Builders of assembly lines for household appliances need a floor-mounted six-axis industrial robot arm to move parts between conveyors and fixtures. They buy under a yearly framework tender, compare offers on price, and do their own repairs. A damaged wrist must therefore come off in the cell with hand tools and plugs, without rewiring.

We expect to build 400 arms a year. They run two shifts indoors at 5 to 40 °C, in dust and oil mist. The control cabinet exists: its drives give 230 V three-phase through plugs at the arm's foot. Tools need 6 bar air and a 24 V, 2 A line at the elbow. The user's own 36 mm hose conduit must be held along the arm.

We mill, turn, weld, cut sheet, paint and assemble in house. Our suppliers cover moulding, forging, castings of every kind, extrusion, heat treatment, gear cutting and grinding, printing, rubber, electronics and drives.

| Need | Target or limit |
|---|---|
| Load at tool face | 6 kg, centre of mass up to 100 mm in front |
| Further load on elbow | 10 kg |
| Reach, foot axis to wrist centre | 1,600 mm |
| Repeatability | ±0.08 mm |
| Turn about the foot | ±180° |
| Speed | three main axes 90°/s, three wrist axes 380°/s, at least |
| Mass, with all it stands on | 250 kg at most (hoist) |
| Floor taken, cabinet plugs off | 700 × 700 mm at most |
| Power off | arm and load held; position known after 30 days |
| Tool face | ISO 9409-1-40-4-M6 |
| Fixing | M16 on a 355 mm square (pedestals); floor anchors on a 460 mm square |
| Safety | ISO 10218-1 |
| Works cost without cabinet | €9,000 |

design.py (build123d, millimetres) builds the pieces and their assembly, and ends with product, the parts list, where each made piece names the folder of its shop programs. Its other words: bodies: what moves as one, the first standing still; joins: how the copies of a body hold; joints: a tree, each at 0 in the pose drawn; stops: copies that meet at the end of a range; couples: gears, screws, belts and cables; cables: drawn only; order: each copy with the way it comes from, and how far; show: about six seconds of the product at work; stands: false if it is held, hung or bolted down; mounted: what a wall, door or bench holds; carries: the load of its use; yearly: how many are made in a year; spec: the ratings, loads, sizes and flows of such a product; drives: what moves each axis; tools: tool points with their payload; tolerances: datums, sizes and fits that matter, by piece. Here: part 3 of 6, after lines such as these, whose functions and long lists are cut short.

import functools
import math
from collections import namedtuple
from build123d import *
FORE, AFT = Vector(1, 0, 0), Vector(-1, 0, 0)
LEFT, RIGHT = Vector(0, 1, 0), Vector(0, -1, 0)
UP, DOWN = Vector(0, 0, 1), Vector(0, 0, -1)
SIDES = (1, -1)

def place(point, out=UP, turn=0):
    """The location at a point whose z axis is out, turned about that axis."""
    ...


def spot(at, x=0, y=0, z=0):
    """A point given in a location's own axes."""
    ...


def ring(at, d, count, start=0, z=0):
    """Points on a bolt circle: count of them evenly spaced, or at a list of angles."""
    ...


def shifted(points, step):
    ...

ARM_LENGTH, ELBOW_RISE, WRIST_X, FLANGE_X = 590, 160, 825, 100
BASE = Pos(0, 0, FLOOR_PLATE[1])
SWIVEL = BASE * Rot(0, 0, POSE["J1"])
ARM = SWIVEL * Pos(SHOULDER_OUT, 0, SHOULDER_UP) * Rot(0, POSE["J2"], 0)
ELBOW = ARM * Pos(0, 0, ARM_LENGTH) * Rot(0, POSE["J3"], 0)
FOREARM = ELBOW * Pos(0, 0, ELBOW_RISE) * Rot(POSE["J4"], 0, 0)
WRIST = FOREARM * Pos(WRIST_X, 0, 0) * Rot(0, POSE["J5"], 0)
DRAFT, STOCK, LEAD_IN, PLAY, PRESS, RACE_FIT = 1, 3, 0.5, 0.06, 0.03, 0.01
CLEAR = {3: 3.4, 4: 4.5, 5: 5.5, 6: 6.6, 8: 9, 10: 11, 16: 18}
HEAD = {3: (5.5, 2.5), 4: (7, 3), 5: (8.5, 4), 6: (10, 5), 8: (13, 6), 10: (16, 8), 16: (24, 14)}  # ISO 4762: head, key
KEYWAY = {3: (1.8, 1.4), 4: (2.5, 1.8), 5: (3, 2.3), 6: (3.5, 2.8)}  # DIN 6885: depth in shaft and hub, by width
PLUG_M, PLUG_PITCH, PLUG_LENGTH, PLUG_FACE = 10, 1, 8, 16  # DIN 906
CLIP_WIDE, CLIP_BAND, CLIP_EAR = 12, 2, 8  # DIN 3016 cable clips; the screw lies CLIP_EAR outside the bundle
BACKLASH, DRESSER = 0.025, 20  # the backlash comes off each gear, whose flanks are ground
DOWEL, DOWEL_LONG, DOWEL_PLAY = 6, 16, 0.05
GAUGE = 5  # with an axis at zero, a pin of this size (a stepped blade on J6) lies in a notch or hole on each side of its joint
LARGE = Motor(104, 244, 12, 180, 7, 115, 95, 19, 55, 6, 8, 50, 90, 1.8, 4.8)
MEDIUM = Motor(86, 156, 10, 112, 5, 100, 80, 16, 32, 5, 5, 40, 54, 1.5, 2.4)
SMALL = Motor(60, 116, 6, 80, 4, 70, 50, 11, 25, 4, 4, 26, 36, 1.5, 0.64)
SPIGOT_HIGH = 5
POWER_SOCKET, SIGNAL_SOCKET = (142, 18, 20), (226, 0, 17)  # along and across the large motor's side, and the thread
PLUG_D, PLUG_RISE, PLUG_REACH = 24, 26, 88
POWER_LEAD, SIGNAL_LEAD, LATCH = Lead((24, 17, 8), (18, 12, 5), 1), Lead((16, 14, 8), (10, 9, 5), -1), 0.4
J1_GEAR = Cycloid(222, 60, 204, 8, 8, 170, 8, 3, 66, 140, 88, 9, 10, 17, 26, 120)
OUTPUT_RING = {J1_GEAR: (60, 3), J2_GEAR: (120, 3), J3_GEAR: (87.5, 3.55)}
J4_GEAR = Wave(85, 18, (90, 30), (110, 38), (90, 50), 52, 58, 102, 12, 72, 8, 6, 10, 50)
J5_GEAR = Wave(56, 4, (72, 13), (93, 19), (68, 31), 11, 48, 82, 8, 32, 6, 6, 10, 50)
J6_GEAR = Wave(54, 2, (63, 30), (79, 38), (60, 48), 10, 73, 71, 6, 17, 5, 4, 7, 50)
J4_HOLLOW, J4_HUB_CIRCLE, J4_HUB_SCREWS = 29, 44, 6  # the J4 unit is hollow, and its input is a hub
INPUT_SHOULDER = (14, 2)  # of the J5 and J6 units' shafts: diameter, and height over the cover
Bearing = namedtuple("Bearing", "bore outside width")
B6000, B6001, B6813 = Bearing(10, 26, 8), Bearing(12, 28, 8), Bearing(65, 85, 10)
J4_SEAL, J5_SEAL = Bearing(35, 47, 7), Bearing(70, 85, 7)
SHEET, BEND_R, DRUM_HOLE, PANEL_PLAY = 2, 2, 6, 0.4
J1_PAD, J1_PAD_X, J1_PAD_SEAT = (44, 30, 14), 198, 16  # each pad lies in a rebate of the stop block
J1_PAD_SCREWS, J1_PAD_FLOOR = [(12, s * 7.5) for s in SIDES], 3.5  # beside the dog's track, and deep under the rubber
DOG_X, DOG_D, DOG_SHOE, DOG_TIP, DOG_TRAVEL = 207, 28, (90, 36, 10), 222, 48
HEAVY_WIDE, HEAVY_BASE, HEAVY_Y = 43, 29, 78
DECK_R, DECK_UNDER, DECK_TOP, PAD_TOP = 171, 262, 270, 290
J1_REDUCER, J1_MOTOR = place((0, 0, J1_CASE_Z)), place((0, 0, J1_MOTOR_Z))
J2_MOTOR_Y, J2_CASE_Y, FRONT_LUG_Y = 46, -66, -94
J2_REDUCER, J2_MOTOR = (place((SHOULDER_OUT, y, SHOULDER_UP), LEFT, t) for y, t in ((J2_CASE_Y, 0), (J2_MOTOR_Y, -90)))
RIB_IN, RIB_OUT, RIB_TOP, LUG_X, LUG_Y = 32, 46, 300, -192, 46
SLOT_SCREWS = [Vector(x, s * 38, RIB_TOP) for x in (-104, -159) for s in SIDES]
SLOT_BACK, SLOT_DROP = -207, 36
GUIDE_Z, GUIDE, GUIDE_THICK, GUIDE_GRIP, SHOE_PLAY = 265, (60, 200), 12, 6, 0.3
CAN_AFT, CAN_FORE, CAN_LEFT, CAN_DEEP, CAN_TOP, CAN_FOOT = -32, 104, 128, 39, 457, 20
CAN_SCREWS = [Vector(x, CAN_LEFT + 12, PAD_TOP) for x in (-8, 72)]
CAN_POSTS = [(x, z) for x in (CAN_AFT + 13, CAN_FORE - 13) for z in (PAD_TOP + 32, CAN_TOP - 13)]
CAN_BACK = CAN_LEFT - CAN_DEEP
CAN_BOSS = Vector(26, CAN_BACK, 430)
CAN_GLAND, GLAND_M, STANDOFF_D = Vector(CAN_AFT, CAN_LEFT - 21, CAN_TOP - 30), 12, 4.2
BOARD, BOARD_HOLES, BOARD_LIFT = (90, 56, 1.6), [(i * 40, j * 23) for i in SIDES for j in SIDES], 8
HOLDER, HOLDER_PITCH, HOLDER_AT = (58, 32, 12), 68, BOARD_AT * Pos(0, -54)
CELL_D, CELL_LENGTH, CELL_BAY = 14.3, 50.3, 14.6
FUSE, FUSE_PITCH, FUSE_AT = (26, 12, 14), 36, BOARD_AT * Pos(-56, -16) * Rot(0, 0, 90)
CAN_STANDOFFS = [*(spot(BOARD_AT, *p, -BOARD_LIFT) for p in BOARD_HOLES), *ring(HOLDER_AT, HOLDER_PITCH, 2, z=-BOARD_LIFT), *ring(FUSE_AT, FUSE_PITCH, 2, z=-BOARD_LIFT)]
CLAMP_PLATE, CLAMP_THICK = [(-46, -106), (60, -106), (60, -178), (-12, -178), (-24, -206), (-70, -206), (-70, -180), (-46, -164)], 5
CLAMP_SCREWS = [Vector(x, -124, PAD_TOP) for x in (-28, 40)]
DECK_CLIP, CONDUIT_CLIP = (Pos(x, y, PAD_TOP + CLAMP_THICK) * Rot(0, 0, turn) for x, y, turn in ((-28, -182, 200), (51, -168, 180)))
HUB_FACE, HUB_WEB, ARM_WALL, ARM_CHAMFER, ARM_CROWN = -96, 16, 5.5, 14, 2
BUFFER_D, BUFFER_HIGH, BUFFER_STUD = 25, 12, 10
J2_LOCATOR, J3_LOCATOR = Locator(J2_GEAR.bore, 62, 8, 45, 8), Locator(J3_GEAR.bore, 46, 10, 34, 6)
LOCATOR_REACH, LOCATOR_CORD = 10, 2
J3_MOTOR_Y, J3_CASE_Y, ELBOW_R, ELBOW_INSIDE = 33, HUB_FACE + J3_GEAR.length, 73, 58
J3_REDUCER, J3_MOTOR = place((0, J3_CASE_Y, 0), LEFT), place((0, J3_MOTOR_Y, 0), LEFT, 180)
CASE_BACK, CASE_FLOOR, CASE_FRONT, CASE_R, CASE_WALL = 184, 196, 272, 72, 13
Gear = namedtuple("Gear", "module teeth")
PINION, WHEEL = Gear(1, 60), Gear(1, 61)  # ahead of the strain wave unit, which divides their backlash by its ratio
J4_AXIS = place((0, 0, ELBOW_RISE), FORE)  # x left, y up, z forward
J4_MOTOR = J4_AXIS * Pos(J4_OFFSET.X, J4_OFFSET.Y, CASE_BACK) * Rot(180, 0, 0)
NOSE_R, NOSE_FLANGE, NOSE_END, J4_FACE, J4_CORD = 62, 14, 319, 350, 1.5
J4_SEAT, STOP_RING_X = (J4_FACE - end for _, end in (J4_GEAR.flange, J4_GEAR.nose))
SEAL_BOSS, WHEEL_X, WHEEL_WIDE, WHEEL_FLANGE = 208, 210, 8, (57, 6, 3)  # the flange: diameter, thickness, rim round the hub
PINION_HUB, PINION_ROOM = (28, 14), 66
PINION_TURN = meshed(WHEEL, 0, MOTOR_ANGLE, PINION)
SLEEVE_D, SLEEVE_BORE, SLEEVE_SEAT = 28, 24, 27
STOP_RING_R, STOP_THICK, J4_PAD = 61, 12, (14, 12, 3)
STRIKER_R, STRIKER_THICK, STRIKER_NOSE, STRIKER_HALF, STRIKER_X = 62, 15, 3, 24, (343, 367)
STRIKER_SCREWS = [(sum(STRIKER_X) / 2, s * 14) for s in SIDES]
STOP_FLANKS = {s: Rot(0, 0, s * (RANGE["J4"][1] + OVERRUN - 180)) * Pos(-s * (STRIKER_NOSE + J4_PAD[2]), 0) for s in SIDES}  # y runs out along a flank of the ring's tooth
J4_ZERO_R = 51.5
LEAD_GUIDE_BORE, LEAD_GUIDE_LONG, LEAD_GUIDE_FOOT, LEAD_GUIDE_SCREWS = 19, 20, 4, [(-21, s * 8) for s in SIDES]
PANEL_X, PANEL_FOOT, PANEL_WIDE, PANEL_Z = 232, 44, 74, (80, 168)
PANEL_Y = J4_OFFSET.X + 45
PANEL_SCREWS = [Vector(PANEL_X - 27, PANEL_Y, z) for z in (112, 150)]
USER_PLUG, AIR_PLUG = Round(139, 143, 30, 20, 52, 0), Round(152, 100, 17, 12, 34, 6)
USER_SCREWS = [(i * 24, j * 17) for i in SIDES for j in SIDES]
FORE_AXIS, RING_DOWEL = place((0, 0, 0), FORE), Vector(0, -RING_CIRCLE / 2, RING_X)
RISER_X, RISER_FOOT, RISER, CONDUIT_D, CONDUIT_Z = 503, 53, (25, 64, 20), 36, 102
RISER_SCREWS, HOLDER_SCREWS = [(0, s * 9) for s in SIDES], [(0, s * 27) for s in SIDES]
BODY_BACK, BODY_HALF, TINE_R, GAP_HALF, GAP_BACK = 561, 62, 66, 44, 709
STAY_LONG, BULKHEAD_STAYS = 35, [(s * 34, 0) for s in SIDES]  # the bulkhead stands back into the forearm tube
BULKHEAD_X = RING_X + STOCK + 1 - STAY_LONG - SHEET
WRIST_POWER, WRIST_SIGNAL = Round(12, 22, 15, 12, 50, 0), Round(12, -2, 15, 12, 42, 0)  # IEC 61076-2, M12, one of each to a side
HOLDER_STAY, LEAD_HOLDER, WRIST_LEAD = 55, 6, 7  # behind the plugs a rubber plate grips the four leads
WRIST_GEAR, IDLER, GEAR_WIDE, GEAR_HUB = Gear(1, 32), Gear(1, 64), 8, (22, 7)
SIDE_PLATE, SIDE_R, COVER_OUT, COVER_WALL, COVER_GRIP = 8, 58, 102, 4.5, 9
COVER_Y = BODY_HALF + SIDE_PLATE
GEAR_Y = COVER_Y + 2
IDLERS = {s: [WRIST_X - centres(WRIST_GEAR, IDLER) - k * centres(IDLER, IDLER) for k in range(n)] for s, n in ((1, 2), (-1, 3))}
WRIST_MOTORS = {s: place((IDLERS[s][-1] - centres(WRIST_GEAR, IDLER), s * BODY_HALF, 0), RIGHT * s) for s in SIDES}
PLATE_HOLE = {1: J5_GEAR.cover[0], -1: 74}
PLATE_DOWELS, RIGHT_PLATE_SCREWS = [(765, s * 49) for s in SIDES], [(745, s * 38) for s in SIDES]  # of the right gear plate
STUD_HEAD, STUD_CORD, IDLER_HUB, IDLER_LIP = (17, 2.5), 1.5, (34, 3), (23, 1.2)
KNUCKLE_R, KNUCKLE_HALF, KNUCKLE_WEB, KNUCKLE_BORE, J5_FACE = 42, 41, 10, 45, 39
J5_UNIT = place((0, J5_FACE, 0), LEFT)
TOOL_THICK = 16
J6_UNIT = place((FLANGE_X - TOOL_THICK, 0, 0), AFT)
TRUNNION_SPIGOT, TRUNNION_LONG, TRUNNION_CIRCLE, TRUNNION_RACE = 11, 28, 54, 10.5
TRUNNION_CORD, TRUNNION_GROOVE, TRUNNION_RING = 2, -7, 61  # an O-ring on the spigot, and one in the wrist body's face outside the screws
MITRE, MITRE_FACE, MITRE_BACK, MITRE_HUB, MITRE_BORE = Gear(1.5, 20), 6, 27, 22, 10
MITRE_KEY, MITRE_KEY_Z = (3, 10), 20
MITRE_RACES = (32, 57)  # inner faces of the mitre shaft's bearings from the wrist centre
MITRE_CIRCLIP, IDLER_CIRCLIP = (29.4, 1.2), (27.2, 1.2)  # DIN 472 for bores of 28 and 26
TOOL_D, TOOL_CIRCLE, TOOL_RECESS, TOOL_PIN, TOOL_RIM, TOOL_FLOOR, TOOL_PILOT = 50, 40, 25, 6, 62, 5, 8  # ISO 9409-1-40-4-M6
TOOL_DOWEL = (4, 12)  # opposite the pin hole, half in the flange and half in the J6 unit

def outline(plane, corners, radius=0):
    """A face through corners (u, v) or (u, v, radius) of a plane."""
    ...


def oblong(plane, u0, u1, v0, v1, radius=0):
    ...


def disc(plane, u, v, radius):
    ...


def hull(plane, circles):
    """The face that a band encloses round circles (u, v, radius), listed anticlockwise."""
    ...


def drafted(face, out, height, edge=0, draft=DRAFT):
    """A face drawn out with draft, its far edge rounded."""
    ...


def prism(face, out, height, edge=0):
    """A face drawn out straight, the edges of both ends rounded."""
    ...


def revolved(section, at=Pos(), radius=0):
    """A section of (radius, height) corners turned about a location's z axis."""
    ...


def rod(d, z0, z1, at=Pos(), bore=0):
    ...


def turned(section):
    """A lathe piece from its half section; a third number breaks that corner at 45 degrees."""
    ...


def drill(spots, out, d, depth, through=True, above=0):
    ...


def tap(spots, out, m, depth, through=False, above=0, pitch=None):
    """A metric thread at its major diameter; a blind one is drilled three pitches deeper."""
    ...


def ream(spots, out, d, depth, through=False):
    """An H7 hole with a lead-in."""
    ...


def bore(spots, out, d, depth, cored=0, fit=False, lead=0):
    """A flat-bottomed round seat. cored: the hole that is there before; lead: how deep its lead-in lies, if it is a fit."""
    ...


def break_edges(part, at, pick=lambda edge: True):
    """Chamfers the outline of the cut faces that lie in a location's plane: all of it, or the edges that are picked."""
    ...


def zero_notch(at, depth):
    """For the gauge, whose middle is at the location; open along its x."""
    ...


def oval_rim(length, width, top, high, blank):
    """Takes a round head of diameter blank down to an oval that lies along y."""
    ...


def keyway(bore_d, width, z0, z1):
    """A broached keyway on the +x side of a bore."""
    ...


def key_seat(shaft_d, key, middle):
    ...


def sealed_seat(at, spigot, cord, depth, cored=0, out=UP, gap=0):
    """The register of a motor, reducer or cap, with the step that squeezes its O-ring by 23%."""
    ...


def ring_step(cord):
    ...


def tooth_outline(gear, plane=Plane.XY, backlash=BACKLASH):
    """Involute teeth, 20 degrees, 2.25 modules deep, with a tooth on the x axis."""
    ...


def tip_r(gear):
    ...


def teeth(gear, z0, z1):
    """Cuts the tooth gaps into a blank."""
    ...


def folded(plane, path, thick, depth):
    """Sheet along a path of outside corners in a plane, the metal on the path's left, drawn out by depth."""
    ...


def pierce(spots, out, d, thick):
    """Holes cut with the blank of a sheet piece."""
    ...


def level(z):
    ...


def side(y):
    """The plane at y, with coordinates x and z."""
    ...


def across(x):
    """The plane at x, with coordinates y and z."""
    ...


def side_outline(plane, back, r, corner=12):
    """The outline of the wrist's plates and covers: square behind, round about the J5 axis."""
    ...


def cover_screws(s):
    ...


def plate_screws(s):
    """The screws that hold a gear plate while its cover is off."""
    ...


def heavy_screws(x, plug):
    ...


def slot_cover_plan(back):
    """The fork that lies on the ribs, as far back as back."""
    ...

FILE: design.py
def make_slot_cover():
    top = RIB_TOP + SHEET
    with BuildPart() as part:
        add(prism(outline(level(RIB_TOP), slot_cover_plan(SLOT_BACK + 12)), UP, SHEET))
        add(folded(side(RIB_IN - 1), [(SLOT_BACK + 12, top), (SLOT_BACK, top), (SLOT_BACK, top - SLOT_DROP)], SHEET, 2 * RIB_IN - 2))
        pierce(shifted(SLOT_SCREWS, UP * SHEET), UP, CLEAR[5], SHEET)
    return part.part


def make_swivel_box():
    """A tray that stays on the swivel, open to the outside: the cells are changed with only its lid off."""
    rim, corner, floor = CAN_LEFT - SHEET, BEND_R + SHEET, PAD_TOP + SHEET
    with BuildPart() as part:
        add(folded(level(PAD_TOP + corner), [(CAN_AFT, rim), (CAN_AFT, CAN_BACK), (CAN_FORE, CAN_BACK), (CAN_FORE, rim)], SHEET, CAN_TOP - PAD_TOP - 2 * corner))
        section = [(rim, CAN_TOP), (CAN_BACK, CAN_TOP), (CAN_BACK, PAD_TOP), (CAN_LEFT + CAN_FOOT, PAD_TOP)]
        add(folded(across(CAN_AFT + corner), section, SHEET, CAN_FORE - CAN_AFT - 2 * corner))
        pierce([(p.X, p.Y, floor) for p in CAN_SCREWS], UP, CLEAR[5], SHEET)
        pierce([(x, CAN_BACK, z) for x, z in CAN_POSTS], RIGHT, CLEAR[3], SHEET)
        pierce([CAN_BOSS], RIGHT, CLEAR[4], SHEET)
        pierce(CAN_STANDOFFS, RIGHT, STANDOFF_D, SHEET)
        pierce([CAN_GLAND], AFT, GLAND_M + PANEL_PLAY, SHEET)
    return part.part


def box_lid_blank():
    with BuildSketch() as blank:
        add(oblong(Plane.XY, CAN_AFT, CAN_FORE, PAD_TOP + SHEET + 0.5, CAN_TOP, 4))
        with Locations(*CAN_POSTS):
            Circle(CLEAR[3] / 2, mode=Mode.SUBTRACT)
    return blank.sketch


def make_box_lid():
    blank = box_lid_blank()
    with BuildPart() as part:
        extrude(blank, SHEET)
    return part.part


def clamp_plate_blank():
    with BuildSketch() as blank:
        add(outline(Plane.XY, CLAMP_PLATE, 4))
        with Locations(*((p.X, p.Y) for p in CLAMP_SCREWS)):
            Circle(CLEAR[5] / 2, mode=Mode.SUBTRACT)
    return blank.sketch


def make_clamp_plate():
    """Carries the clips of the harness and the conduit."""
    blank = clamp_plate_blank()
    with BuildPart() as part:
        extrude(blank, CLAMP_THICK)
        tap([at.position - UP * PAD_TOP for at in (DECK_CLIP, CONDUIT_CLIP)], UP, 5, CLAMP_THICK, through=True)
    return part.part


def make_connector_plate():
    with BuildPart() as part:
        add(folded(level(PANEL_Z[0]), [(PANEL_X - PANEL_FOOT, PANEL_Y), (PANEL_X, PANEL_Y), (PANEL_X, PANEL_Y + PANEL_WIDE)], SHEET, PANEL_Z[1] - PANEL_Z[0]))
        pierce(shifted(PANEL_SCREWS, LEFT * SHEET), LEFT, CLEAR[5], SHEET)
        for plug in (USER_PLUG, AIR_PLUG):
            pierce([(PANEL_X, plug.y, plug.z)], FORE, plug.thread + PANEL_PLAY, SHEET)
        pierce([(PANEL_X, USER_PLUG.y + y, USER_PLUG.z + z) for y, z in USER_SCREWS], FORE, CLEAR[3], SHEET)
    return part.part


def stop_ring_blank():
    tooth = [tuple(spot(STOP_FLANKS[s], 0, r))[:2] for s in SIDES for r in (STOP_RING_R - 3, STRIKER_R + STRIKER_THICK + 1)[::s]]
    with BuildSketch() as blank:
        Circle(STOP_RING_R)
        add(outline(Plane.XY, tooth))
        fillet(blank.vertices().filter_by_position(Axis.Y, STOP_RING_R - 3, 2 * STOP_RING_R), 0.8)
        Circle(J4_GEAR.nose[0] / 2 + 0.5, mode=Mode.SUBTRACT)
    return blank.sketch


def make_j4_stop_ring():
    """Clamps the J4 unit's flange; its tooth carries the pads that the striker meets."""
    blank = stop_ring_blank()
    with BuildPart() as part:
        extrude(blank, STOP_THICK)
        drill(ring(Pos(0, 0, STOP_THICK), J4_GEAR.circle, J4_GEAR.count, 180 / J4_GEAR.count), UP, CLEAR[4], STOP_THICK)
        ream([(-J4_ZERO_R, 0, STOP_THICK)], UP, GAUGE, STOP_THICK, through=True)
    return part.part


def striker_blank():
    half = [(STOP_RING_X, STRIKER_NOSE, 0.5), (STOP_RING_X + STOP_THICK + 2, STRIKER_NOSE, 3), (STRIKER_X[0], STRIKER_HALF, 5), (STRIKER_X[1], STRIKER_HALF, 5)]
    with BuildSketch() as blank:
        add(outline(Plane.XY, half + [(x, -y, r) for x, y, r in reversed(half)]))
    return blank.sketch


def make_j4_striker():
    blank = striker_blank()
    with BuildPart() as part:
        extrude(blank, STRIKER_THICK)
        drill([(*p, STRIKER_THICK) for p in STRIKER_SCREWS], UP, CLEAR[8], STRIKER_THICK)
    return part.part

def bulkhead_blank():
    (stay, _), _ = BULKHEAD_STAYS
    half = [(WRIST_SIGNAL.y, WRIST_SIGNAL.z, 12), (stay, 0, 6), (WRIST_POWER.y, WRIST_POWER.z, 12)]
    with BuildSketch() as blank:
        add(hull(Plane.XY, half + [(-y, z, r) for y, z, r in reversed(half)]))
        with Locations(*BULKHEAD_STAYS):
            Circle(CLEAR[4] / 2, mode=Mode.SUBTRACT)
        with Locations(*((s * plug.y, plug.z) for plug in (WRIST_POWER, WRIST_SIGNAL) for s in SIDES)):
            Circle((WRIST_POWER.thread + PANEL_PLAY) / 2, mode=Mode.SUBTRACT)
    return blank.sketch


def make_wrist_bulkhead():
    """The wrist's leads end on it, so that the wrist is built, sealed and tested aside, and plugged in as it goes on."""
    blank = bulkhead_blank()
    with BuildPart() as part:
        extrude(blank, SHEET)
    return part.part


def lead_holder_blank():
    (stay, _), _ = BULKHEAD_STAYS
    half = [(WRIST_SIGNAL.y, WRIST_SIGNAL.z, 11), (stay, 0, 7), (WRIST_POWER.y, WRIST_POWER.z, 11)]
    with BuildSketch() as blank:
        add(hull(Plane.XY, half + [(-y, z, r) for y, z, r in reversed(half)]))
        with Locations(*BULKHEAD_STAYS):
            Circle(CLEAR[4] / 2, mode=Mode.SUBTRACT)
        for plug, edge in ((WRIST_POWER, Align.MIN), (WRIST_SIGNAL, Align.MAX)):
            with Locations(*((s * plug.y, plug.z) for s in SIDES)):
                Circle(WRIST_LEAD / 2 - 0.25, mode=Mode.SUBTRACT)
                Rectangle(2, 15, align=(Align.CENTER, edge), mode=Mode.SUBTRACT)
    return blank.sketch


def make_lead_holder():
    """Each lead is pressed in through a slit, so that no twist or pull reaches its plug."""
    blank = lead_holder_blank()
    with BuildPart() as part:
        extrude(blank, LEAD_HOLDER)
    return part.part


def make_battery_board():
    with BuildPart() as part:
        with BuildSketch():
            RectangleRounded(*BOARD[:2], 2)
            with Locations(*BOARD_HOLES):
                Circle(1.6, mode=Mode.SUBTRACT)
        extrude(amount=BOARD[2])
    return part.part


def gear_plate_blank():
    return side_outline(Plane.XY, BODY_BACK + 1, SIDE_R)


def gear_plate(s):
    """The floor of a wrist gearbox: it carries the motor and the idlers. The J5 unit centres the left one, two dowels the right one."""
    motor, blank = place((WRIST_MOTORS[s].position.X, 0, 0), DOWN), gear_plate_blank()
    sealed = STUD_HEAD[1] + ring_step(STUD_CORD)  # the floor of the O-ring under a stud's head
    with BuildPart() as part:
        extrude(blank, SIDE_PLATE)
        break_edges(part, place((0, 0, 0), DOWN))
        break_edges(part, Pos(0, 0, SIDE_PLATE))
        sealed_seat(motor, SMALL.spigot, SMALL.cord, SIDE_PLATE + 0.5, SMALL.spigot - 4)
        tap(ring(motor, SMALL.circle, 4, 45), DOWN, SMALL.screw, SIDE_PLATE, through=True)
        relief = 1 if s > 0 else 0  # over the heads of the J5 unit's screws
        if relief:
            bore([(WRIST_X, 0, 0)], DOWN, J5_GEAR.circle + 10, relief, PLATE_HOLE[s] - 4)
        else:
            ream([(*p, 0) for p in PLATE_DOWELS], DOWN, DOWEL + DOWEL_PLAY, SIDE_PLATE, through=True)
        bore([(WRIST_X, 0, relief)], DOWN, PLATE_HOLE[s], SIDE_PLATE + 0.5 - relief, PLATE_HOLE[s] - 4, fit=True)
        bore([(x, 0, 0) for x in IDLERS[s]], DOWN, STUD_HEAD[0] + 1, STUD_HEAD[1])
        bore([(x, 0, STUD_HEAD[1]) for x in IDLERS[s]], DOWN, B6000.bore + 4, ring_step(STUD_CORD))
        ream([(x, 0, sealed) for x in IDLERS[s]], DOWN, B6000.bore, SIDE_PLATE - sealed, through=True)
        drill([(*p, 0) for p in cover_screws(s) + plate_screws(s)], DOWN, CLEAR[4], SIDE_PLATE)
    return part.part


def make_left_gear_plate():
    return gear_plate(1)


def make_right_gear_plate():
    return gear_plate(-1)


def make_conduit_riser():
    length, wide, high = RISER
    with BuildPart() as part:
        Box(length, wide, high, align=(Align.CENTER, Align.CENTER, Align.MIN))
        drill([(*p, high) for p in RISER_SCREWS], UP, CLEAR[5], high)
        bore([(*p, high) for p in RISER_SCREWS], UP, 10, 5, CLEAR[5])
        tap([(*p, high) for p in HOLDER_SCREWS], UP, 5, 10)
    return part.part


def make_j4_lead_guide():
    """A trumpet, slit along its underside to take the leads one by one."""
    r, wall, (a, b) = LEAD_GUIDE_BORE / 2, 2, LEAD_GUIDE_SCREWS
    with BuildPart() as part:
        extrude(hull(Plane.XY, [(*a, 6), (*b, 6), (0, 0, r + wall)]), LEAD_GUIDE_FOOT)
        add(revolved([(0, 0), (r + wall, 0), (r + wall, LEAD_GUIDE_LONG, 0.8), (0, LEAD_GUIDE_LONG)]))
        add(revolved([(0, 0), (r + 0.5, 0), (r, 2, 4), (r, LEAD_GUIDE_LONG - 7, 30), (r + 1, LEAD_GUIDE_LONG), (0, LEAD_GUIDE_LONG)]), mode=Mode.SUBTRACT)
        Box(WRIST_LEAD - 0.5, 2 * r, LEAD_GUIDE_LONG, align=(Align.CENTER, Align.MIN, Align.MIN), mode=Mode.SUBTRACT)
        with Locations(a, b):
            Hole(CLEAR[4] / 2)
    return part.part


# ================================================================ turned pieces
def make_stop_dog():
    """Its shoe is twice as long as its nose, so that it slides without cocking even when its grease has gone."""
    (length, wide, high), tip = DOG_SHOE, DOG_TIP - GUIDE_Z
    with BuildPart() as part:
        turned([(0, tip), (DOG_D / 2, tip, 1), (DOG_D / 2, 0, LEAD_IN), (length / 2 + 1, 0), (length / 2 + 1, high), (0, high)])
        oval_rim(length, wide, high, high, length + 2)
    return part.part


def locating_piece(locator):
    """Centres the arm on a reducer and closes the reducer's bore; the old grease leaves through its plug."""
    r, tip = (locator.bore - PLAY) / 2, HUB_WEB + LOCATOR_REACH
    floor, groove = locator.bore / 2 - 0.75 * LOCATOR_CORD, (tip - 6, tip - 6 + 1.4 * LOCATOR_CORD)
    with BuildPart() as part:
        turned([(0, -locator.thick), (locator.flange / 2, -locator.thick, LEAD_IN), (locator.flange / 2, 0), (r, 0),
                (r, groove[0]), (floor, groove[0]), (floor, groove[1]), (r, groove[1]), (r, tip, 1), (0, tip)])
        drill(ring(Pos(0, 0, -locator.thick), locator.circle, 3, 30), DOWN, CLEAR[locator.screw], locator.thick)
        drill([(0, 0, -locator.thick)], DOWN, 7, locator.thick + tip)
        tap([(0, 0, -locator.thick)], DOWN, PLUG_M, PLUG_LENGTH + 2, pitch=PLUG_PITCH)
    return part.part


def make_j2_locating_piece():
    return locating_piece(J2_LOCATOR)


def make_j3_locating_piece():
    return locating_piece(J3_LOCATOR)


def motor_gear(gear, wide, hub, motor, grub):
    """A spur gear with a keyway, and a set screw in its hub."""
    r, top = hub[0] / 2, wide + hub[1]
    with BuildPart() as part:
        turned([(motor.shaft / 2, 0, LEAD_IN), (tip_r(gear), 0), (tip_r(gear), wide), (r, wide), (r, top, LEAD_IN), (motor.shaft / 2, top, LEAD_IN)])
        tap([(0, r, top - hub[1] / 2)], LEFT, grub, r - motor.shaft / 2 + 1, through=True)
        keyway(motor.shaft, motor.key, 0, top)
        teeth(gear, 0, wide)
    return part.part


def make_j4_pinion():
    return motor_gear(PINION, WHEEL_WIDE, PINION_HUB, MEDIUM, 5)


def make_wrist_gear():
    return motor_gear(WRIST_GEAR, GEAR_WIDE, GEAR_HUB, SMALL, 4)


def make_j4_wheel():
    """A spool: its flange is screwed to the J4 unit's hub through the holes in its gear, and its tail runs in the seal."""
    (flange, thick, rim), hub, stem, face = WHEEL_FLANGE, J4_FACE - J4_GEAR.end, J4_SEAL.bore / 2, WHEEL_X + WHEEL_WIDE
    tail = SEAL_BOSS - J4_SEAL.width + 1
    with BuildPart() as part:
        turned([(J4_HOLLOW / 2, tail, LEAD_IN), (stem, tail, 1), (stem, WHEEL_X), (tip_r(WHEEL), WHEEL_X), (tip_r(WHEEL), face), (stem + 0.5, face), (stem + 0.5, hub - thick),
                (flange / 2, hub - thick), (flange / 2, hub + rim, LEAD_IN), (J4_GEAR.shaft / 2, hub + rim, LEAD_IN), (J4_GEAR.shaft / 2, hub), (J4_HOLLOW / 2, hub)])
        drill(ring(Pos(0, 0, hub), J4_HUB_CIRCLE, J4_HUB_SCREWS), UP, CLEAR[3], thick)
        drill(ring(Pos(0, 0, WHEEL_X), J4_HUB_CIRCLE, J4_HUB_SCREWS), DOWN, 7, WHEEL_WIDE)
        teeth(WHEEL, WHEEL_X, face)
    return part.part


def make_j4_cable_sleeve():
    """Turns with the forearm, and keeps the wrist's leads off the fast wheel round it."""
    r, seat, back, shoulder = SLEEVE_D / 2, SLEEVE_SEAT / 2 + PRESS, CASE_BACK + 1, J4_FACE - wave_floor(J4_GEAR)
    with BuildPart() as part:
        turned([(SLEEVE_BORE / 2, back, 1), (r, back), (r, shoulder), (seat, shoulder), (seat, J4_FACE, 0.3), (SLEEVE_BORE / 2, J4_FACE, 1)])
    return part.part


def circlip_groove(r, z, circlip):
    """The corners of the groove above z, down a bore of radius r."""
    return [(r, z + circlip[1] + 0.1), (circlip[0] / 2, z + circlip[1] + 0.1), (circlip[0] / 2, z), (r, z)]


def make_idler_gear():
    """Its bearing lies between a lip and a circlip."""
    seat, hub, top, lip = (B6000.outside - RACE_FIT) / 2, IDLER_HUB[0] / 2, GEAR_WIDE + IDLER_HUB[1], IDLER_LIP[0] / 2
    with BuildPart() as part:
        turned([(lip, -IDLER_LIP[1]), (hub, -IDLER_LIP[1]), (hub, 0), (tip_r(IDLER), 0), (tip_r(IDLER), GEAR_WIDE), (hub, GEAR_WIDE), (hub, top, LEAD_IN), (seat, top, LEAD_IN),
                *circlip_groove(seat, B6000.width, IDLER_CIRCLIP), (seat, 0), (lip, 0)])
        teeth(IDLER, 0, GEAR_WIDE)
    return part.part


def make_idler_stud():
    """Goes in from behind the gear plate; its screw clamps plate, spacer and bearing against its head."""
    shank, head, top = (B6000.bore - RACE_FIT) / 2, STUD_HEAD[0] / 2, GEAR_Y - COVER_Y + B6000.width - 0.5
    back, neck = 0.3 - SIDE_PLATE, STUD_HEAD[1] - SIDE_PLATE
    with BuildPart() as part:
        turned([(0, back), (head, back, 0.3), (head, neck), (shank, neck), (shank, top, LEAD_IN), (0, top)])
        tap([(0, 0, top)], UP, 4, 8)
    return part.part


def make_trunnion():
    """Carries the wrist body in the right tine, and the mitre shaft inside."""
    spigot, seat, floor, clip = (KNUCKLE_BORE - PLAY) / 2, B6001.outside / 2, MITRE_RACES[0] - KNUCKLE_HALF, MITRE_RACES[1] + B6001.width - KNUCKLE_HALF
    journal, screws = (B6813.bore + RACE_FIT) / 2, ring(Pos(0, 0, TRUNNION_LONG), TRUNNION_CIRCLE, 6, 30)
    root, groove = KNUCKLE_BORE / 2 - 0.75 * TRUNNION_CORD, (TRUNNION_GROOVE, TRUNNION_GROOVE + 1.4 * TRUNNION_CORD)
    with BuildPart() as part:
        turned([(11, -TRUNNION_SPIGOT), (spigot, -TRUNNION_SPIGOT, LEAD_IN), (spigot, groove[0]), (root, groove[0]), (root, groove[1]), (spigot, groove[1]), (spigot, 0),
                (J5_SEAL.bore / 2, 0, LEAD_IN), (J5_SEAL.bore / 2, TRUNNION_RACE, LEAD_IN), (journal, TRUNNION_RACE),
                (journal, TRUNNION_LONG, LEAD_IN), (seat, TRUNNION_LONG, LEAD_IN), *circlip_groove(seat, clip, MITRE_CIRCLIP), (seat, floor), (11, floor)])
        drill(screws, UP, CLEAR[4], TRUNNION_LONG)
        bore(screws, UP, 7.5, TRUNNION_LONG - 12, CLEAR[4])
    return part.part


def make_mitre_shaft():
    """Measured from the wrist centre."""
    nose, journal, tail, end = (MITRE_BORE - PRESS) / 2, (B6001.bore + RACE_FIT) / 2, (SMALL.shaft - PRESS) / 2, GEAR_Y + GEAR_WIDE + GEAR_HUB[1]
    inner, outer = MITRE_RACES[0] + B6001.width, MITRE_RACES[1]
    with BuildPart() as part:
        turned([(0, 12), (nose, 12, LEAD_IN), (nose, MITRE_BACK), (journal, MITRE_BACK, 0.3), (journal, inner), (8, inner), (8, outer), (journal, outer), (journal, GEAR_Y), (tail, GEAR_Y), (tail, end, LEAD_IN), (0, end)])
        key_seat(MITRE_BORE, MITRE_KEY, MITRE_KEY_Z)
        key_seat(SMALL.shaft, (SMALL.key, 12), (GEAR_Y + end) / 2)
    return part.part


def make_tool_flange():
    """ISO 9409-1-40-4-M6."""
    pilot = (TOOL_PILOT - PLAY) / 2
    with BuildPart() as part:
        turned([(0, -3), (pilot, -3, LEAD_IN), (pilot, 0), (TOOL_RIM / 2, 0, LEAD_IN), (TOOL_RIM / 2, 6, LEAD_IN), (TOOL_D / 2, 6), (TOOL_D / 2, TOOL_THICK, LEAD_IN),
                (TOOL_RECESS / 2, TOOL_THICK, LEAD_IN), (TOOL_RECESS / 2, TOOL_FLOOR), (0, TOOL_FLOOR)])
        drill(ring(Pos(0, 0, TOOL_FLOOR), J6_GEAR.out_circle, J6_GEAR.out_count), UP, CLEAR[4], TOOL_FLOOR)
        tap(ring(Pos(0, 0, TOOL_THICK), TOOL_CIRCLE, 4, 45), UP, 6, TOOL_THICK, through=True)
        ream([(TOOL_CIRCLE / 2, 0, TOOL_THICK)], UP, TOOL_PIN, 8)
        ream([(-TOOL_CIRCLE / 2, 0, TOOL_THICK)], UP, TOOL_DOWEL[0] - PRESS, TOOL_THICK, through=True)
        zero_notch(Pos(TOOL_RIM / 2 - 0.5, 0, 6), 6.5)
    return part.part


# ================================================================ bought pieces
def hexagon(af, z0, z1):
    with BuildPart() as part:
        with BuildSketch(level(z0)):
            RegularPolygon(af / 2, 6, major_radius=False)
        extrude(amount=z1 - z0)
    return part.part.solid()


def bores(at, d, count, z0, z1, hole, start=0):
    """Plain holes on a circle of a bought piece."""
    add([rod(hole, z0, z1, Pos(p)) for p in ring(at, d, count, start)], mode=Mode.SUBTRACT)


@functools.cache
def cap_screw(m, length):
    """ISO 4762."""
    (head, key), tip = HEAD[m], min(0.12 * m, 0.6)
    with BuildPart() as part:
        add(revolved([(0, -length), (m / 2 - tip, -length), (m / 2, tip - length), (m / 2, 0), (head / 2, 0), (head / 2, 0.9 * m), (head / 2 - 0.09 * m, m), (0, m)]))
        add(hexagon(key, 0.45 * m, m), mode=Mode.SUBTRACT)
    return part.part


@functools.cache
def button_screw(m, length):
    """ISO 7380."""
    r, high, tip = 0.95 * m, 0.55 * m, 0.12 * m
    with BuildPart() as part:
        add(revolved([(0, -length), (m / 2 - tip, -length), (m / 2, tip - length), (m / 2, 0), (r, 0), (r, 0.15 * high), (0.9 * r, 0.4 * high), (0.4 * r, high), (0, high)]))
        add(hexagon(0.6 * m, 0.4 * high, high), mode=Mode.SUBTRACT)
    return part.part


@functools.cache
def set_screw(m, length):
    """ISO 4026; a DIN 906 plug has the same outline, but for its taper of 1:16."""
    tip = min(0.12 * m, 0.6)
    with BuildPart() as part:
        add(revolved([(0, -length), (m / 2 - tip, -length), (m / 2, tip - length), (m / 2, 0), (0, 0)]))
        add(hexagon(m / 2, -0.39 * length, 0), mode=Mode.SUBTRACT)
    return part.part


@functools.cache
def washer(hole, d, thick):
    with BuildPart() as part:
        add(rod(d, 0, thick, bore=hole))
    return part.part


@functools.cache
def nut(m, af, thick):
    with BuildPart() as part:
        add(hexagon(af, 0, thick))
        add(rod(m, 0, thick), mode=Mode.SUBTRACT)
    return part.part


@functools.cache
def dowel(d, length):
    """ISO 2338."""
    with BuildPart() as part:
        add(revolved([(0, 0), (0.4 * d, 0), (d / 2, 0.1 * d), (d / 2, length - 0.1 * d), (0.4 * d, length), (0, length)]))
    return part.part


@functools.cache
def o_ring(inside, cord):
    with BuildPart() as part:
        Torus((inside + cord) / 2, cord / 2)
    return part.part


@functools.cache
def parallel_key(width, length, high):
    """DIN 6885 A, along z, standing on x = 0."""
    with BuildPart() as part:
        with BuildSketch(Plane.YZ):
            SlotOverall(length, width, rotation=90)
        extrude(amount=high)
    return part.part


def key_at(shaft_d, width, z):
    return Pos(shaft_d / 2 - KEYWAY[width][0], 0, z)


def race_d(bearing):
    return bearing.bore + 0.32 * (bearing.outside - bearing.bore)


@functools.cache
def inner_ring(bearing):
    r, w = bearing.bore / 2, bearing.width
    with BuildPart() as part:
        add(revolved([(r + 0.3, 0), (race_d(bearing) / 2, 0), (race_d(bearing) / 2, w), (r + 0.3, w), (r, w - 0.3), (r, 0.3)]))
    return part.part


@functools.cache
def outer_ring(bearing):
    """With its balls and shields."""
    inside, r, w = race_d(bearing) / 2 + 0.05, bearing.outside / 2, bearing.width
    with BuildPart() as part:
        add(revolved([(inside, 0.3), (r - 2, 0.3), (r - 2, 0), (r - 0.3, 0), (r, 0.3), (r, w - 0.3), (r - 0.3, w), (r - 2, w), (r - 2, w - 0.3), (inside, w - 0.3)]))
    return part.part


@functools.cache
def shaft_seal(seal):
    lip, r, w = seal.bore / 2, seal.outside / 2, seal.width
    with BuildPart() as part:
        add(revolved([(lip, 1), (lip + 1.5, 0.5), (lip + 2.2, w - 2), (r - 1.8, w - 2), (r - 1.8, 0), (r - 0.5, 0), (r, 0.5), (r, w - 0.5), (r - 0.5, w), (lip + 1, w)]))
    return part.part


@functools.cache
def circlip(d, thick):
    with BuildPart() as part:
        add(rod(d, 0, thick, bore=d - 5))
        with Locations((d / 2, 0, 0)):
            Box(10, 6, 5, mode=Mode.SUBTRACT)
    return part.part


def motor_outline(motor, z, inset=0.0):
    """The frame's square, its corners hollowed for the screws."""
    half = motor.frame / 2 - inset
    nook = motor.circle / 8**0.5 - HEAD[motor.screw][0] / 2 - 1
    corner = [(half, nook, 0.02 * motor.frame), (nook, nook, HEAD[motor.screw][0] / 2), (nook, half, 0.02 * motor.frame)]
    return outline(level(z), [(*tuple(Vector(u, v).rotate(Axis.Z, a))[:2], r) for a in (0, 90, 180, 270) for u, v, r in corner])


def motor_socket(socket):
    """On the side of a large motor."""
    return place((-LARGE.frame / 2, -socket[1], socket[0]), AFT)


def lead_seats(motor):
    """The power socket and the encoder socket of the smaller motors."""
    return [place((-motor.frame / 2, 0, z), AFT) for z in (motor.body - 14, motor.length - 18)]


def lead_socket(lead, at, play=0.0):
    """Keyed by one corner, with a ridge on each flank for the plug's latches."""
    x, y, high = lead.socket[0] / 2 + play, lead.socket[1] / 2 + play, lead.socket[2] + play
    boss = prism(outline(level(-1), [(lead.key * u, v) for u, v in ((-x, -y), (x, -y), (x, y - 2), (x - 2, y), (-x, y))]), UP, high + 1)
    ridge = [(y + LATCH, 1.5 - play), (y + LATCH, 2), (y, 3), (-y, 3), (-y - LATCH, 2), (-y - LATCH, 1.5 - play)]
    return boss.fuse(prism(outline(across(-2 - play), ridge), FORE, 4 + 2 * play)).moved(at)


@functools.cache
def lead_plug(lead):
    length, wide, high = lead.plug
    flank, arm = lead.socket[1] / 2, 1.2
    with BuildPart() as part:
        add(prism(oblong(Plane.XY, -length / 2, length / 2, -wide / 2, wide / 2, 2), UP, high))
        add(lead_socket(lead, Pos(), 0.05), mode=Mode.SUBTRACT)
        for s in SIDES:
            arm_room = [(x, s * y) for x, y in ((-3.5, flank), (-3, flank), (-3, flank + arm), (3, flank + arm), (3, flank), (3.5, flank), (3.5, wide), (-3.5, wide))]
            extrude(outline(Plane.XY, arm_room), high - 1.5, dir=UP, mode=Mode.SUBTRACT)
    return part.part


def brake_top(motor):
    return (motor.body + motor.length) / 2


@functools.cache
def motor_stator(motor):
    half = motor.frame / 2
    with BuildPart() as part:
        add(prism(oblong(level(0), -half, half, -half, half, 0.08 * motor.frame if motor != LARGE else 12), UP, motor.flange))
        add(prism(motor_outline(motor, motor.flange), UP, motor.body - motor.flange))
        add(revolved([(0, -SPIGOT_HIGH), (motor.spigot / 2 - LEAD_IN, -SPIGOT_HIGH), (motor.spigot / 2 - 0.02, LEAD_IN - SPIGOT_HIGH), (motor.spigot / 2 - 0.02, 0), (0, 0)]))
        add(rod(POWER_SOCKET[2], -2, 10, motor_socket(POWER_SOCKET)) if motor == LARGE else lead_socket(POWER_LEAD, lead_seats(motor)[0]))
        add([rod(motor.shaft + 0.1, -SPIGOT_HIGH, motor.body), rod(motor.rotor + 1, motor.flange + 12, motor.body)], mode=Mode.SUBTRACT)
        bores(Pos(), motor.circle, 4, 0, motor.flange, CLEAR[motor.screw], 45)
    return part.part


@functools.cache
def motor_rotor(motor):
    middle, key = (motor.flange + 12 + motor.body) / 2, (motor.key, 0.6 * motor.reach)
    with BuildPart() as part:
        add(revolved([(0, -motor.reach), (motor.shaft / 2 - LEAD_IN, -motor.reach), (motor.shaft / 2 - 0.01, LEAD_IN - motor.reach), (motor.shaft / 2 - 0.01, brake_top(motor) + 6), (0, brake_top(motor) + 6)]))
        add(rod(motor.rotor, middle - motor.stack / 2, middle + motor.stack / 2))
        with Locations(key_at(motor.shaft, motor.key, 2.5 + key[1] / 2 - motor.reach)):
            add(parallel_key(motor.key - 0.02, key[1], motor.key))
        if motor != SMALL:
            add(rod(shaft_screw(motor), -motor.reach, 14 - motor.reach), mode=Mode.SUBTRACT)
    return part.part


def shaft_screw(motor):
    return 6 if motor == LARGE else 5


@functools.cache
def motor_brake(motor):
    """The rear end shield with the spring-applied brake on it."""
    with BuildPart() as part:
        add(prism(motor_outline(motor, motor.body), UP, motor.band))
        add(rod(0.68 * motor.frame, motor.body, brake_top(motor)))
        add(rod(motor.shaft + 0.1, motor.body, motor.length), mode=Mode.SUBTRACT)
    return part.part


@functools.cache
def motor_encoder(motor):
    top = brake_top(motor)
    with BuildPart() as part:
        add(rod(0.5 * motor.frame, top, motor.length - 7))
        add(rod(motor.shaft + 0.1, top, top + 6.5), mode=Mode.SUBTRACT)
    return part.part


@functools.cache
def motor_cap(motor):
    start, step = motor.body + motor.band, 0.06 * motor.frame
    with BuildPart() as part:
        add(prism(motor_outline(motor, start), UP, motor.length - step - start))
        add(drafted(outline(level(motor.length - step), [tuple(p)[:2] for p in ring(Pos(), 1.02 * motor.frame, [a + s * 19 for a in (0, 90, 180, 270) for s in (-1, 1)])], step), UP, step, 0, 25))
        add(rod(SIGNAL_SOCKET[2], -2, 10, motor_socket(SIGNAL_SOCKET)) if motor == LARGE else lead_socket(SIGNAL_LEAD, lead_seats(motor)[1]))
        add(rod(0.7 * motor.frame, start, motor.length - 4), mode=Mode.SUBTRACT)
        # the sunk heads of the cap's own screws
        head = round(0.06 * motor.frame)
        with Locations(*ring(Pos(0, 0, motor.length), 0.76 * motor.frame, 4, 45)):
            add([rod(head + 2, -3, 0, bore=head), hexagon(head / 2, -2, 0)], mode=Mode.SUBTRACT)
    return part.part


@functools.cache
def motor_plug(socket):
    """An angled circular plug: it screws onto the motor's socket and leads off along x."""
    r = PLUG_D / 2
    with BuildPart() as part:
        add(revolved([(0, 0), (r + 1, 0), (r + 1, 11), (r - 0.5, 11), (r - 0.5, PLUG_RISE + 8), (r - 5, PLUG_RISE + 12.5), (0, PLUG_RISE + 12.5)]))
        barrel = [(0, 0), (r - 1.5, 0), (r - 1.5, 22), (r, 22), (r, 44), (r - 1, 44), (r - 1, 46), (r, 46), (r, 68), (r - 3, 71), (r - 4, PLUG_REACH), (0, PLUG_REACH)]
        add(revolved(barrel, place((0, 0, PLUG_RISE), FORE)))
        add(rod(socket[2], 0, 10), mode=Mode.SUBTRACT)
    return part.part


def output_back(gear):
    """The inner face of a cycloidal reducer's output flange."""
    return gear.grip + 4 - gear.length


def reducer_seal(gear):
    return Bearing(gear.output, gear.output + (20 if gear == J1_GEAR else 12), 8)


def main_bearings(gear):
    """Outside diameter and the heights of the two angular contact bearings."""
    return gear.spigot - 12, (output_back(gear) + 1, gear.depth - 10)


@functools.cache
def reducer_case(gear):
    """The pin ring, with the mounting face at z = 0."""
    race, seal, front = main_bearings(gear)[0] / 2, reducer_seal(gear).outside / 2, min(-gear.flange, output_back(gear) - 9)
    spigot, nose = (gear.spigot - PLAY) / 2, [(seal + 1, front), (seal + 1, -gear.flange)] if front < -gear.flange else []
    with BuildPart() as part:
        add(revolved([(seal, front), *nose, (gear.d / 2 - 1, -gear.flange), (gear.d / 2, 1 - gear.flange), (gear.d / 2, 0), (spigot, 0), (spigot, gear.depth - 1), (spigot - 1, gear.depth),
                      (race, gear.depth), (race, output_back(gear) + 0.5), (seal, output_back(gear) + 0.5)]))
        bores(Pos(), gear.circle, gear.count, -gear.flange, 0, CLEAR[gear.screw], 180 / gear.count)
    return part.part


@functools.cache
def reducer_bearing(gear):
    return washer(main_bearings(gear)[0] - 17.9, main_bearings(gear)[0], 9)


@functools.cache
def reducer_carrier(gear):
    """The output flange, with the cranks and cycloid discs that it holds."""
    body, r = main_bearings(gear)[0] / 2 - 9, (gear.output - PLAY) / 2
    with BuildPart() as part:
        add(revolved([(gear.bore / 2 + LEAD_IN, -gear.length), (r - LEAD_IN, -gear.length), (r, LEAD_IN - gear.length), (r, output_back(gear)), (body, output_back(gear)), (body, gear.depth),
                      (gear.bore / 2, gear.depth), (gear.bore / 2, LEAD_IN - gear.length)]))
        bores(Pos(), gear.out_circle, gear.out_count, -gear.length, gear.grip + 2 - gear.length, gear.out_screw)
        if gear in OUTPUT_RING:
            inside, cord = OUTPUT_RING[gear]
            add(rod(inside + 2.7 * cord, -gear.length, ring_step(cord) - gear.length, bore=inside), mode=Mode.SUBTRACT)
    return part.part


@functools.cache
def input_gear(gear, motor, gap):
    """Comes with its reducer, bored for the motor; measured from the motor's flange, gap from the reducer's mounting face."""
    pinion, tip = Gear((gear.bore - 1) / 16, 14), gear.depth - gap - 12
    sleeve, floor, stem, screw = motor.shaft / 2 + 7, -motor.reach - 6, tip_r(pinion) - 2.4 * pinion.module, shaft_screw(motor)
    with BuildPart() as part:
        add(revolved([(motor.shaft / 2, -6), (sleeve, -6), (sleeve, floor - 2), (stem, floor - 8), (stem, tip), (HEAD[screw][0] / 2 + 0.5, tip), (HEAD[screw][0] / 2 + 0.5, floor),
                      (CLEAR[screw] / 2, floor), (CLEAR[screw] / 2, -motor.reach), (motor.shaft / 2, -motor.reach)]))
        extrude(Face(tooth_outline(pinion, level(tip)).outer_wire(), [disc(level(tip), 0, 0, stem - 0.5).outer_wire()]), 12, dir=UP)
        with Locations((0, 0, -motor.reach)):
            Box(motor.shaft / 2 + KEYWAY[motor.key][1], motor.key, motor.reach, align=(Align.MIN, Align.CENTER, Align.MIN), mode=Mode.SUBTRACT)
    return part.part


@functools.cache
def wave_case(gear):
    """Circular spline, outer ring of the cross roller bearing and rear cover; the output face is at z = 0."""
    (nose, a), (flange, b), (cover, c) = gear.nose, gear.flange, gear.cover
    nose, cover, room, shaft = (nose - PLAY) / 2, (cover - PLAY) / 2, gear.output / 2 + 0.05, max(gear.shaft, INPUT_SHOULDER[0]) / 2 + 0.05
    with BuildPart() as part:
        add(revolved([(room, gear.proud), (nose - LEAD_IN, gear.proud), (nose, gear.proud + LEAD_IN), (nose, a), (flange / 2, a), (flange / 2, b), (cover, b), (cover, c - LEAD_IN),
                      (cover - LEAD_IN, c), (shaft, c), (shaft, c - 5), (room, c - 5)]))
        bores(Pos(), gear.circle, gear.count, a, b, CLEAR[4], 180 / gear.count)
    return part.part


def wave_floor(gear):
    return gear.grip + 4


@functools.cache
def wave_output(gear):
    """The bearing's inner ring with the flexspline cup."""
    r, floor, rim = (gear.output - PLAY) / 2, wave_floor(gear), gear.cover[1] - 5.5
    hole = (SLEEVE_SEAT if gear == J4_GEAR else TOOL_PILOT) / 2
    middle = [(hole, floor)] if gear == J4_GEAR else [(0, floor), (0, 4), (hole, 4)]
    with BuildPart() as part:
        add(revolved([(hole + LEAD_IN, 0), (r - LEAD_IN, 0), (r, LEAD_IN), (r, rim), (r - 1, rim), (r - 1, floor), *middle, (hole, LEAD_IN)]))
        bores(Pos(), gear.out_circle, gear.out_count, 0, gear.grip + 2, gear.out_screw)
        if gear == J6_GEAR:
            bores(Pos(), TOOL_CIRCLE, [180], 0, TOOL_DOWEL[1] / 2 + 1, TOOL_DOWEL[0] + PRESS)
    return part.part


@functools.cache
def wave_generator(gear):
    """With the input: a hollow hub on J4, a keyed shaft with a shoulder on J5 and J6."""
    rim, cam, r = gear.cover[1] - 6, gear.output / 2 - 1.2, (gear.shaft - 0.02) / 2
    land, shoulder = INPUT_SHOULDER[0] / 2, gear.cover[1] + INPUT_SHOULDER[1]
    hole, neck = (J4_HOLLOW / 2, [(r, rim)]) if gear == J4_GEAR else (0, [(land, rim), (land, shoulder), (r, shoulder)])
    with BuildPart() as part:
        add(revolved([(hole, rim - 8), (cam, rim - 8), (cam, rim), *neck, (r, gear.end - LEAD_IN), (r - LEAD_IN, gear.end), (hole, gear.end)]))
        if gear == J4_GEAR:
            bores(Pos(), J4_HUB_CIRCLE, J4_HUB_SCREWS, gear.end - 8, gear.end, 3)
        elif gear == J5_GEAR:
            with Locations(key_at(gear.shaft, SMALL.key, gear.end - 7.5)):
                add(parallel_key(SMALL.key - 0.02, 12, SMALL.key))
        else:
            key_seat(gear.shaft, MITRE_KEY, FLANGE_X - TOOL_THICK - MITRE_KEY_Z)
    return part.part


def make_mitre_gear():
    """Measured from the apex; its teeth follow the involute of the back cone."""
    m, z, lean = MITRE.module, MITRE.teeth, math.sqrt(0.5)
    r, press = m * z / 2, math.radians(20)
    virtual = r / lean

    def flank(rise):
        roll = math.acos(min(virtual * math.cos(press) / (virtual + rise), 1))
        half = (math.pi * m / 2 - 2 * BACKLASH) / (2 * virtual) + math.tan(press) - press - math.tan(roll) + roll
        return (r + rise * lean) / (r - rise * lean), half / lean

    steps = [flank(m * k) for k in (-1.25, -0.6, 0, 0.55, 1.1)]
    tooth = [(s, -a) for s, a in steps] + steps[::-1]
    star = [(s * math.cos(a + k * math.tau / z), s * math.sin(a + k * math.tau / z)) for k in range(z) for s, a in tooth]
    toe = 1 - MITRE_FACE * lean / r
    heel = (r + m * lean, r - m * lean)
    with BuildPart() as part:
        loft([outline(level(h), [(u * h, v * h) for u, v in star]) for h in (9, MITRE_BACK + 1)], ruled=True)
        add(revolved([(MITRE_BORE / 2, 12.2), (2 * r * toe - 12.2, 12.2), (heel[0] * toe, heel[1] * toe), heel, (2 * r - 17.5, 17.5), (MITRE_HUB / 2, 17.5), (MITRE_HUB / 2, MITRE_BACK),
                      (MITRE_BORE / 2 + 0.3, MITRE_BACK), (MITRE_BORE / 2, MITRE_BACK - 0.3)]), mode=Mode.INTERSECT)
        add(rod(4, 0, MITRE_HUB, place((0, 0, MITRE_BACK - 4.5), LEFT)), mode=Mode.SUBTRACT)
        keyway(MITRE_BORE, MITRE_KEY[0], 0, MITRE_BACK)
    return part.part


def make_buffer():
    with BuildPart() as part:
        r = BUFFER_D / 2
        add(revolved([(0, -BUFFER_STUD), (3, -BUFFER_STUD), (3, 0), (r, 0), (r, BUFFER_HIGH, 2.5), (0, BUFFER_HIGH)]))
    return part.part


def make_j1_stop_pad():
    length, wide, thick = J1_PAD
    with BuildPart() as part:
        add(drafted(oblong(Plane.XY, -length / 2, length / 2, -wide / 2, wide / 2, 4), UP, thick, 1.5))
        with Locations(*J1_PAD_SCREWS):
            add([rod(CLEAR[4], 0, thick), rod(8, J1_PAD_FLOOR, thick)], mode=Mode.SUBTRACT)
    return part.part


def make_j4_stop_pad():
    with BuildPart() as part:
        Box(*J4_PAD, align=(Align.CENTER, Align.CENTER, Align.MIN))
    return part.part


@functools.cache
def connector_housing(plug):
    """The bulkhead housing with its insert and its two locking levers."""
    half, wide = plug.length / 2, HEAVY_WIDE / 2
    with BuildPart() as part:
        add(prism(oblong(Plane.XY, -wide, wide, -half - 10, half + 10, 4), UP, 5))
        add(prism(oblong(level(5), -wide + 0.5, wide - 0.5, -half, half, 5), UP, HEAVY_BASE - 5))
        add(prism(oblong(level(-14), -17, 17, 6 - half, half - 6, 3), UP, 14))
        for j in SIDES:
            claw = [(6, 14, 4), (18, 8, 4), (half + 18, 22, 3), (half + 18, 34, 3), (half - 12, 30, 5), (half - 14, 48, 5), (half - 30, 46, 5), (14, 26, 4)]
            for i in SIDES:
                add(prism(outline(across(i * (wide + 0.5)), [(j * u, v, r) for u, v, r in claw]), FORE * i, 2.5))
                add(rod(9, -1.5, 5, place((i * wide, j * 15, 17), FORE * i)))
            add(rod(8, -wide - 2, wide + 2, place((0, j * (half + 13), 28), FORE)))
        add([rod(CLEAR[4], 0, 5, Pos(x, y - HEAVY_Y)) for x, y in heavy_screws(0, plug)], mode=Mode.SUBTRACT)
    return part.part


@functools.cache
def connector_hood(plug):
    half, wide = plug.length / 2, HEAVY_WIDE / 2
    with BuildPart() as part:
        add(prism(oblong(level(HEAVY_BASE), -wide, wide, -half, half, 5), UP, 20))
        add(drafted(oblong(level(HEAVY_BASE + 20), -wide + 1, wide - 1, -half + 1, half - 1, 5), UP, plug.hood - 20, 3, 1.5))
        add(rod(plug.cable + 1, HEAVY_BASE + 20, HEAVY_BASE + plug.hood), mode=Mode.SUBTRACT)
    return part.part


@functools.cache
def cable_gland(d, cable):
    with BuildPart() as part:
        add([hexagon(0.92 * d, 0, 0.15 * d), hexagon(0.92 * d, 0.3 * d, 0.6 * d)])
        add(revolved([(0, 0), (0.4 * d, 0), (0.4 * d, 0.7 * d), (cable / 2 + 2, 0.82 * d), (0, 0.82 * d)]))
        add(rod(cable + 1, 0, d), mode=Mode.SUBTRACT)
    return part.part


def make_box_gland():
    """GLAND M12."""
    with BuildPart() as part:
        add(revolved([(0, -8), (6, -8), (6, 5.5), (8.4, 5.5), (8.4, 16), (6, 22), (0, 22)]))
        add(hexagon(15, 0, 3.5))
        add(rod(6.5, -8, 22), mode=Mode.SUBTRACT)
    return part.part


@functools.cache
def round_connector(plug):
    """A panel socket with its plug on, or a bulkhead air coupling."""
    r, length = plug.d / 2, plug.length
    with BuildPart() as part:
        add(revolved([(plug.bore / 2, -12), (plug.thread / 2, -12), (plug.thread / 2, 0), (r, 0), (r, 3), (r - 2, 3), (r - 2, 0.2 * length), (r, 0.2 * length), (r, 0.55 * length), (r - 2.5, 0.58 * length),
                      (r - 2.5, 0.85 * length), (r / 2, length), (plug.bore / 2, length)]))
    return part.part

def make_user_connector_flange():
    (u, v), *_ = USER_SCREWS
    with BuildPart() as part:
        add(prism(oblong(Plane.XY, -u - 4, u + 4, -v - 4, v + 4, 4), UP, 4))
        add([rod(USER_PLUG.thread, 0, 4), *(rod(3, 0, 4, Pos(*p)) for p in USER_SCREWS)], mode=Mode.SUBTRACT)
    return part.part


def make_conduit_holder():
    length, wide, high = RISER
    rise = CONDUIT_Z - RISER_FOOT - high
    with BuildPart() as part:
        add(prism(oblong(Plane.XY, -length / 2, length / 2, -wide / 2, wide / 2, 4), UP, 4))
        add(prism(outline(across(-length / 2 + 2), [(-22, 4, 0), (22, 4, 0), (22, rise + 23, 12), (-22, rise + 23, 12)]), FORE, length - 4))
        add(rod(CONDUIT_D + 1, -length, length, place((0, 0, rise), FORE)), mode=Mode.SUBTRACT)
        add([rod(CLEAR[5], 0, 4, Pos(*p)) for p in HOLDER_SCREWS], mode=Mode.SUBTRACT)
    return part.part


def clipped(d, along=0, high=None):
    """The middle of the bundle in a cable clip, whose screw stands at the origin."""
    return d / 2 + CLIP_EAR, along, (high or d) / 2 + CLIP_BAND


@functools.cache
def cable_clip(d, high=None):
    """Round, or pressed oval: d along its foot and high above it."""
    x, _, z = clipped(d, 0, high)
    wide, high = d, high or d

    def loop(grow):
        return oblong(side(CLIP_WIDE / 2), x - wide / 2 - grow, x + wide / 2 + grow, z - high / 2 - grow, z + high / 2 + grow, min(wide, high) / 2 + grow - 0.5) if wide != high else disc(side(CLIP_WIDE / 2), x, z, d / 2 + grow)

    with BuildPart() as part:
        add(prism(outline(Plane.XY, [(-6, -CLIP_WIDE / 2, 4), (x, -CLIP_WIDE / 2), (x, CLIP_WIDE / 2), (-6, CLIP_WIDE / 2, 4)]), UP, CLIP_BAND))
        extrude(loop(CLIP_BAND - 0.2), CLIP_WIDE, dir=RIGHT)
        extrude(loop(0.2), CLIP_WIDE, dir=RIGHT, mode=Mode.SUBTRACT)
        add(rod(CLEAR[5], 0, CLIP_BAND), mode=Mode.SUBTRACT)
    return part.part


def make_earth_lug():
    with BuildPart() as part:
        add(prism(hull(Plane.XY, [(0, 0, 4.5), (13, 0, 2.4)]), UP, 1))
        add(rod(5.5, 12, 21, place((0, 0, 3), FORE)))
        add(rod(4.3, 0, 1), mode=Mode.SUBTRACT)
    return part.part


def make_fuse_holder():
    length, wide, high = FUSE
    with BuildPart() as part:
        add(prism(oblong(Plane.XY, -length / 2, length / 2, -wide / 2, wide / 2, 1), UP, high))
        add(prism(oblong(Plane.XY, -FUSE_PITCH / 2 - 4, FUSE_PITCH / 2 + 4, -4, 4, 3), UP, 2))
        bores(Pos(), FUSE_PITCH, 2, 0, 2, CLEAR[3])
    return part.part


@functools.cache
def stay(length):
    with BuildPart() as part:
        add([hexagon(7, 0, length), rod(4, -8, 0)])
        add(rod(4, length - 10, length), mode=Mode.SUBTRACT)
    return part.part


def make_battery_holder():
    length, wide, high = HOLDER
    with BuildPart() as part:
        add(prism(oblong(Plane.XY, -length / 2, length / 2, -wide / 2, wide / 2, 2), UP, high))
        add(prism(oblong(Plane.XY, -HOLDER_PITCH / 2 - 4, HOLDER_PITCH / 2 + 4, -4, 4, 3), UP, 2))
        add([rod(CELL_BAY, 0, CELL_LENGTH, cell_at(s)) for s in SIDES], mode=Mode.SUBTRACT)
        bores(Pos(), HOLDER_PITCH, 2, 0, 2, CLEAR[3])
    return part.part


def cell_at(s):
    return place((-s * CELL_LENGTH / 2, s * 7.7, 9), FORE * s)


def make_cell():
    """IEC size AA."""
    r = CELL_D / 2
    with BuildPart() as part:
        add(revolved([(0, 0), (r - 0.4, 0), (r, 0.5), (r, 48.6), (r - 0.4, 49.1), (2.55, 49.1), (2.55, CELL_LENGTH), (0, CELL_LENGTH)]))
    return part.part


# ================================================================ where the copies stand
FLIP = Rot(180, 0, 0)


def on(frame, spots, out):
    return [frame * place(p, out) for p in spots]


def circle(at, d, count, start=0, z=0, out=UP):
    return on(at, ring(Pos(), d, count, start, z), out)


def both(seats):
    return [at for s in SIDES for at in seats(s)]


J1_CASE, J2_CASE, J3_CASE = SWIVEL * J1_REDUCER, SWIVEL * J2_REDUCER, ELBOW * J3_REDUCER
J1_CARRIER, J2_CARRIER, J3_CARRIER = BASE * J1_REDUCER, ARM * place((0, J2_CASE_Y, 0), LEFT), ARM * place((0, J3_CASE_Y, ARM_LENGTH), LEFT)
J1_DRIVE, J2_DRIVE, J3_DRIVE, J4_DRIVE = SWIVEL * J1_MOTOR, SWIVEL * J2_MOTOR, ELBOW * J3_MOTOR, ELBOW * J4_MOTOR
J4_ROTOR = J4_DRIVE * Rot(0, 0, -PINION_TURN)
J4_PINION = J4_ROTOR * Pos(0, 0, CASE_BACK - WHEEL_X - WHEEL_WIDE)
J4_CASE, J4_TUBE = ELBOW * J4_AXIS, FOREARM * FORE_AXIS
J4_UNIT, J4_OUTPUT = (at * Pos(0, 0, J4_FACE) * FLIP for at in (J4_CASE, J4_TUBE))
STOP_RING, STRIKER = J4_CASE * Pos(0, 0, STOP_RING_X), FOREARM * Pos(0, 0, -STRIKER_R) * FLIP
J4_PADS = [STOP_RING * STOP_FLANKS[s] * place((0, STRIKER_R + STRIKER_THICK - J4_PAD[0] / 2, STOP_THICK / 2), FORE * s) for s in SIDES]
BULKHEAD = J4_TUBE * Pos(0, 0, BULKHEAD_X)
WRIST_STAYS = on(BULKHEAD, [(*p, SHEET + STAY_LONG) for p in BULKHEAD_STAYS], DOWN)
HOLDER_STAYS, LEAD_GRIP = on(BULKHEAD, BULKHEAD_STAYS, DOWN), BULKHEAD * Pos(0, 0, -HOLDER_STAY - LEAD_HOLDER)
HOLDER_WASHERS = on(LEAD_GRIP, BULKHEAD_STAYS, DOWN)
WRIST_SOCKETS = {plug: on(BULKHEAD, [(-s * plug.y, plug.z, 0) for s in SIDES], DOWN) for plug in (WRIST_POWER, WRIST_SIGNAL)}
J5_CASE, J5_OUTPUT, J6_CASE = FOREARM * Pos(WRIST_X, 0, 0) * J5_UNIT, WRIST * J5_UNIT, WRIST * J6_UNIT
J5_INPUT, J6_INPUT = J5_CASE * Rot(0, 0, 180 / WRIST_GEAR.teeth), J6_CASE * Rot(0, 0, -180 / MITRE.teeth)
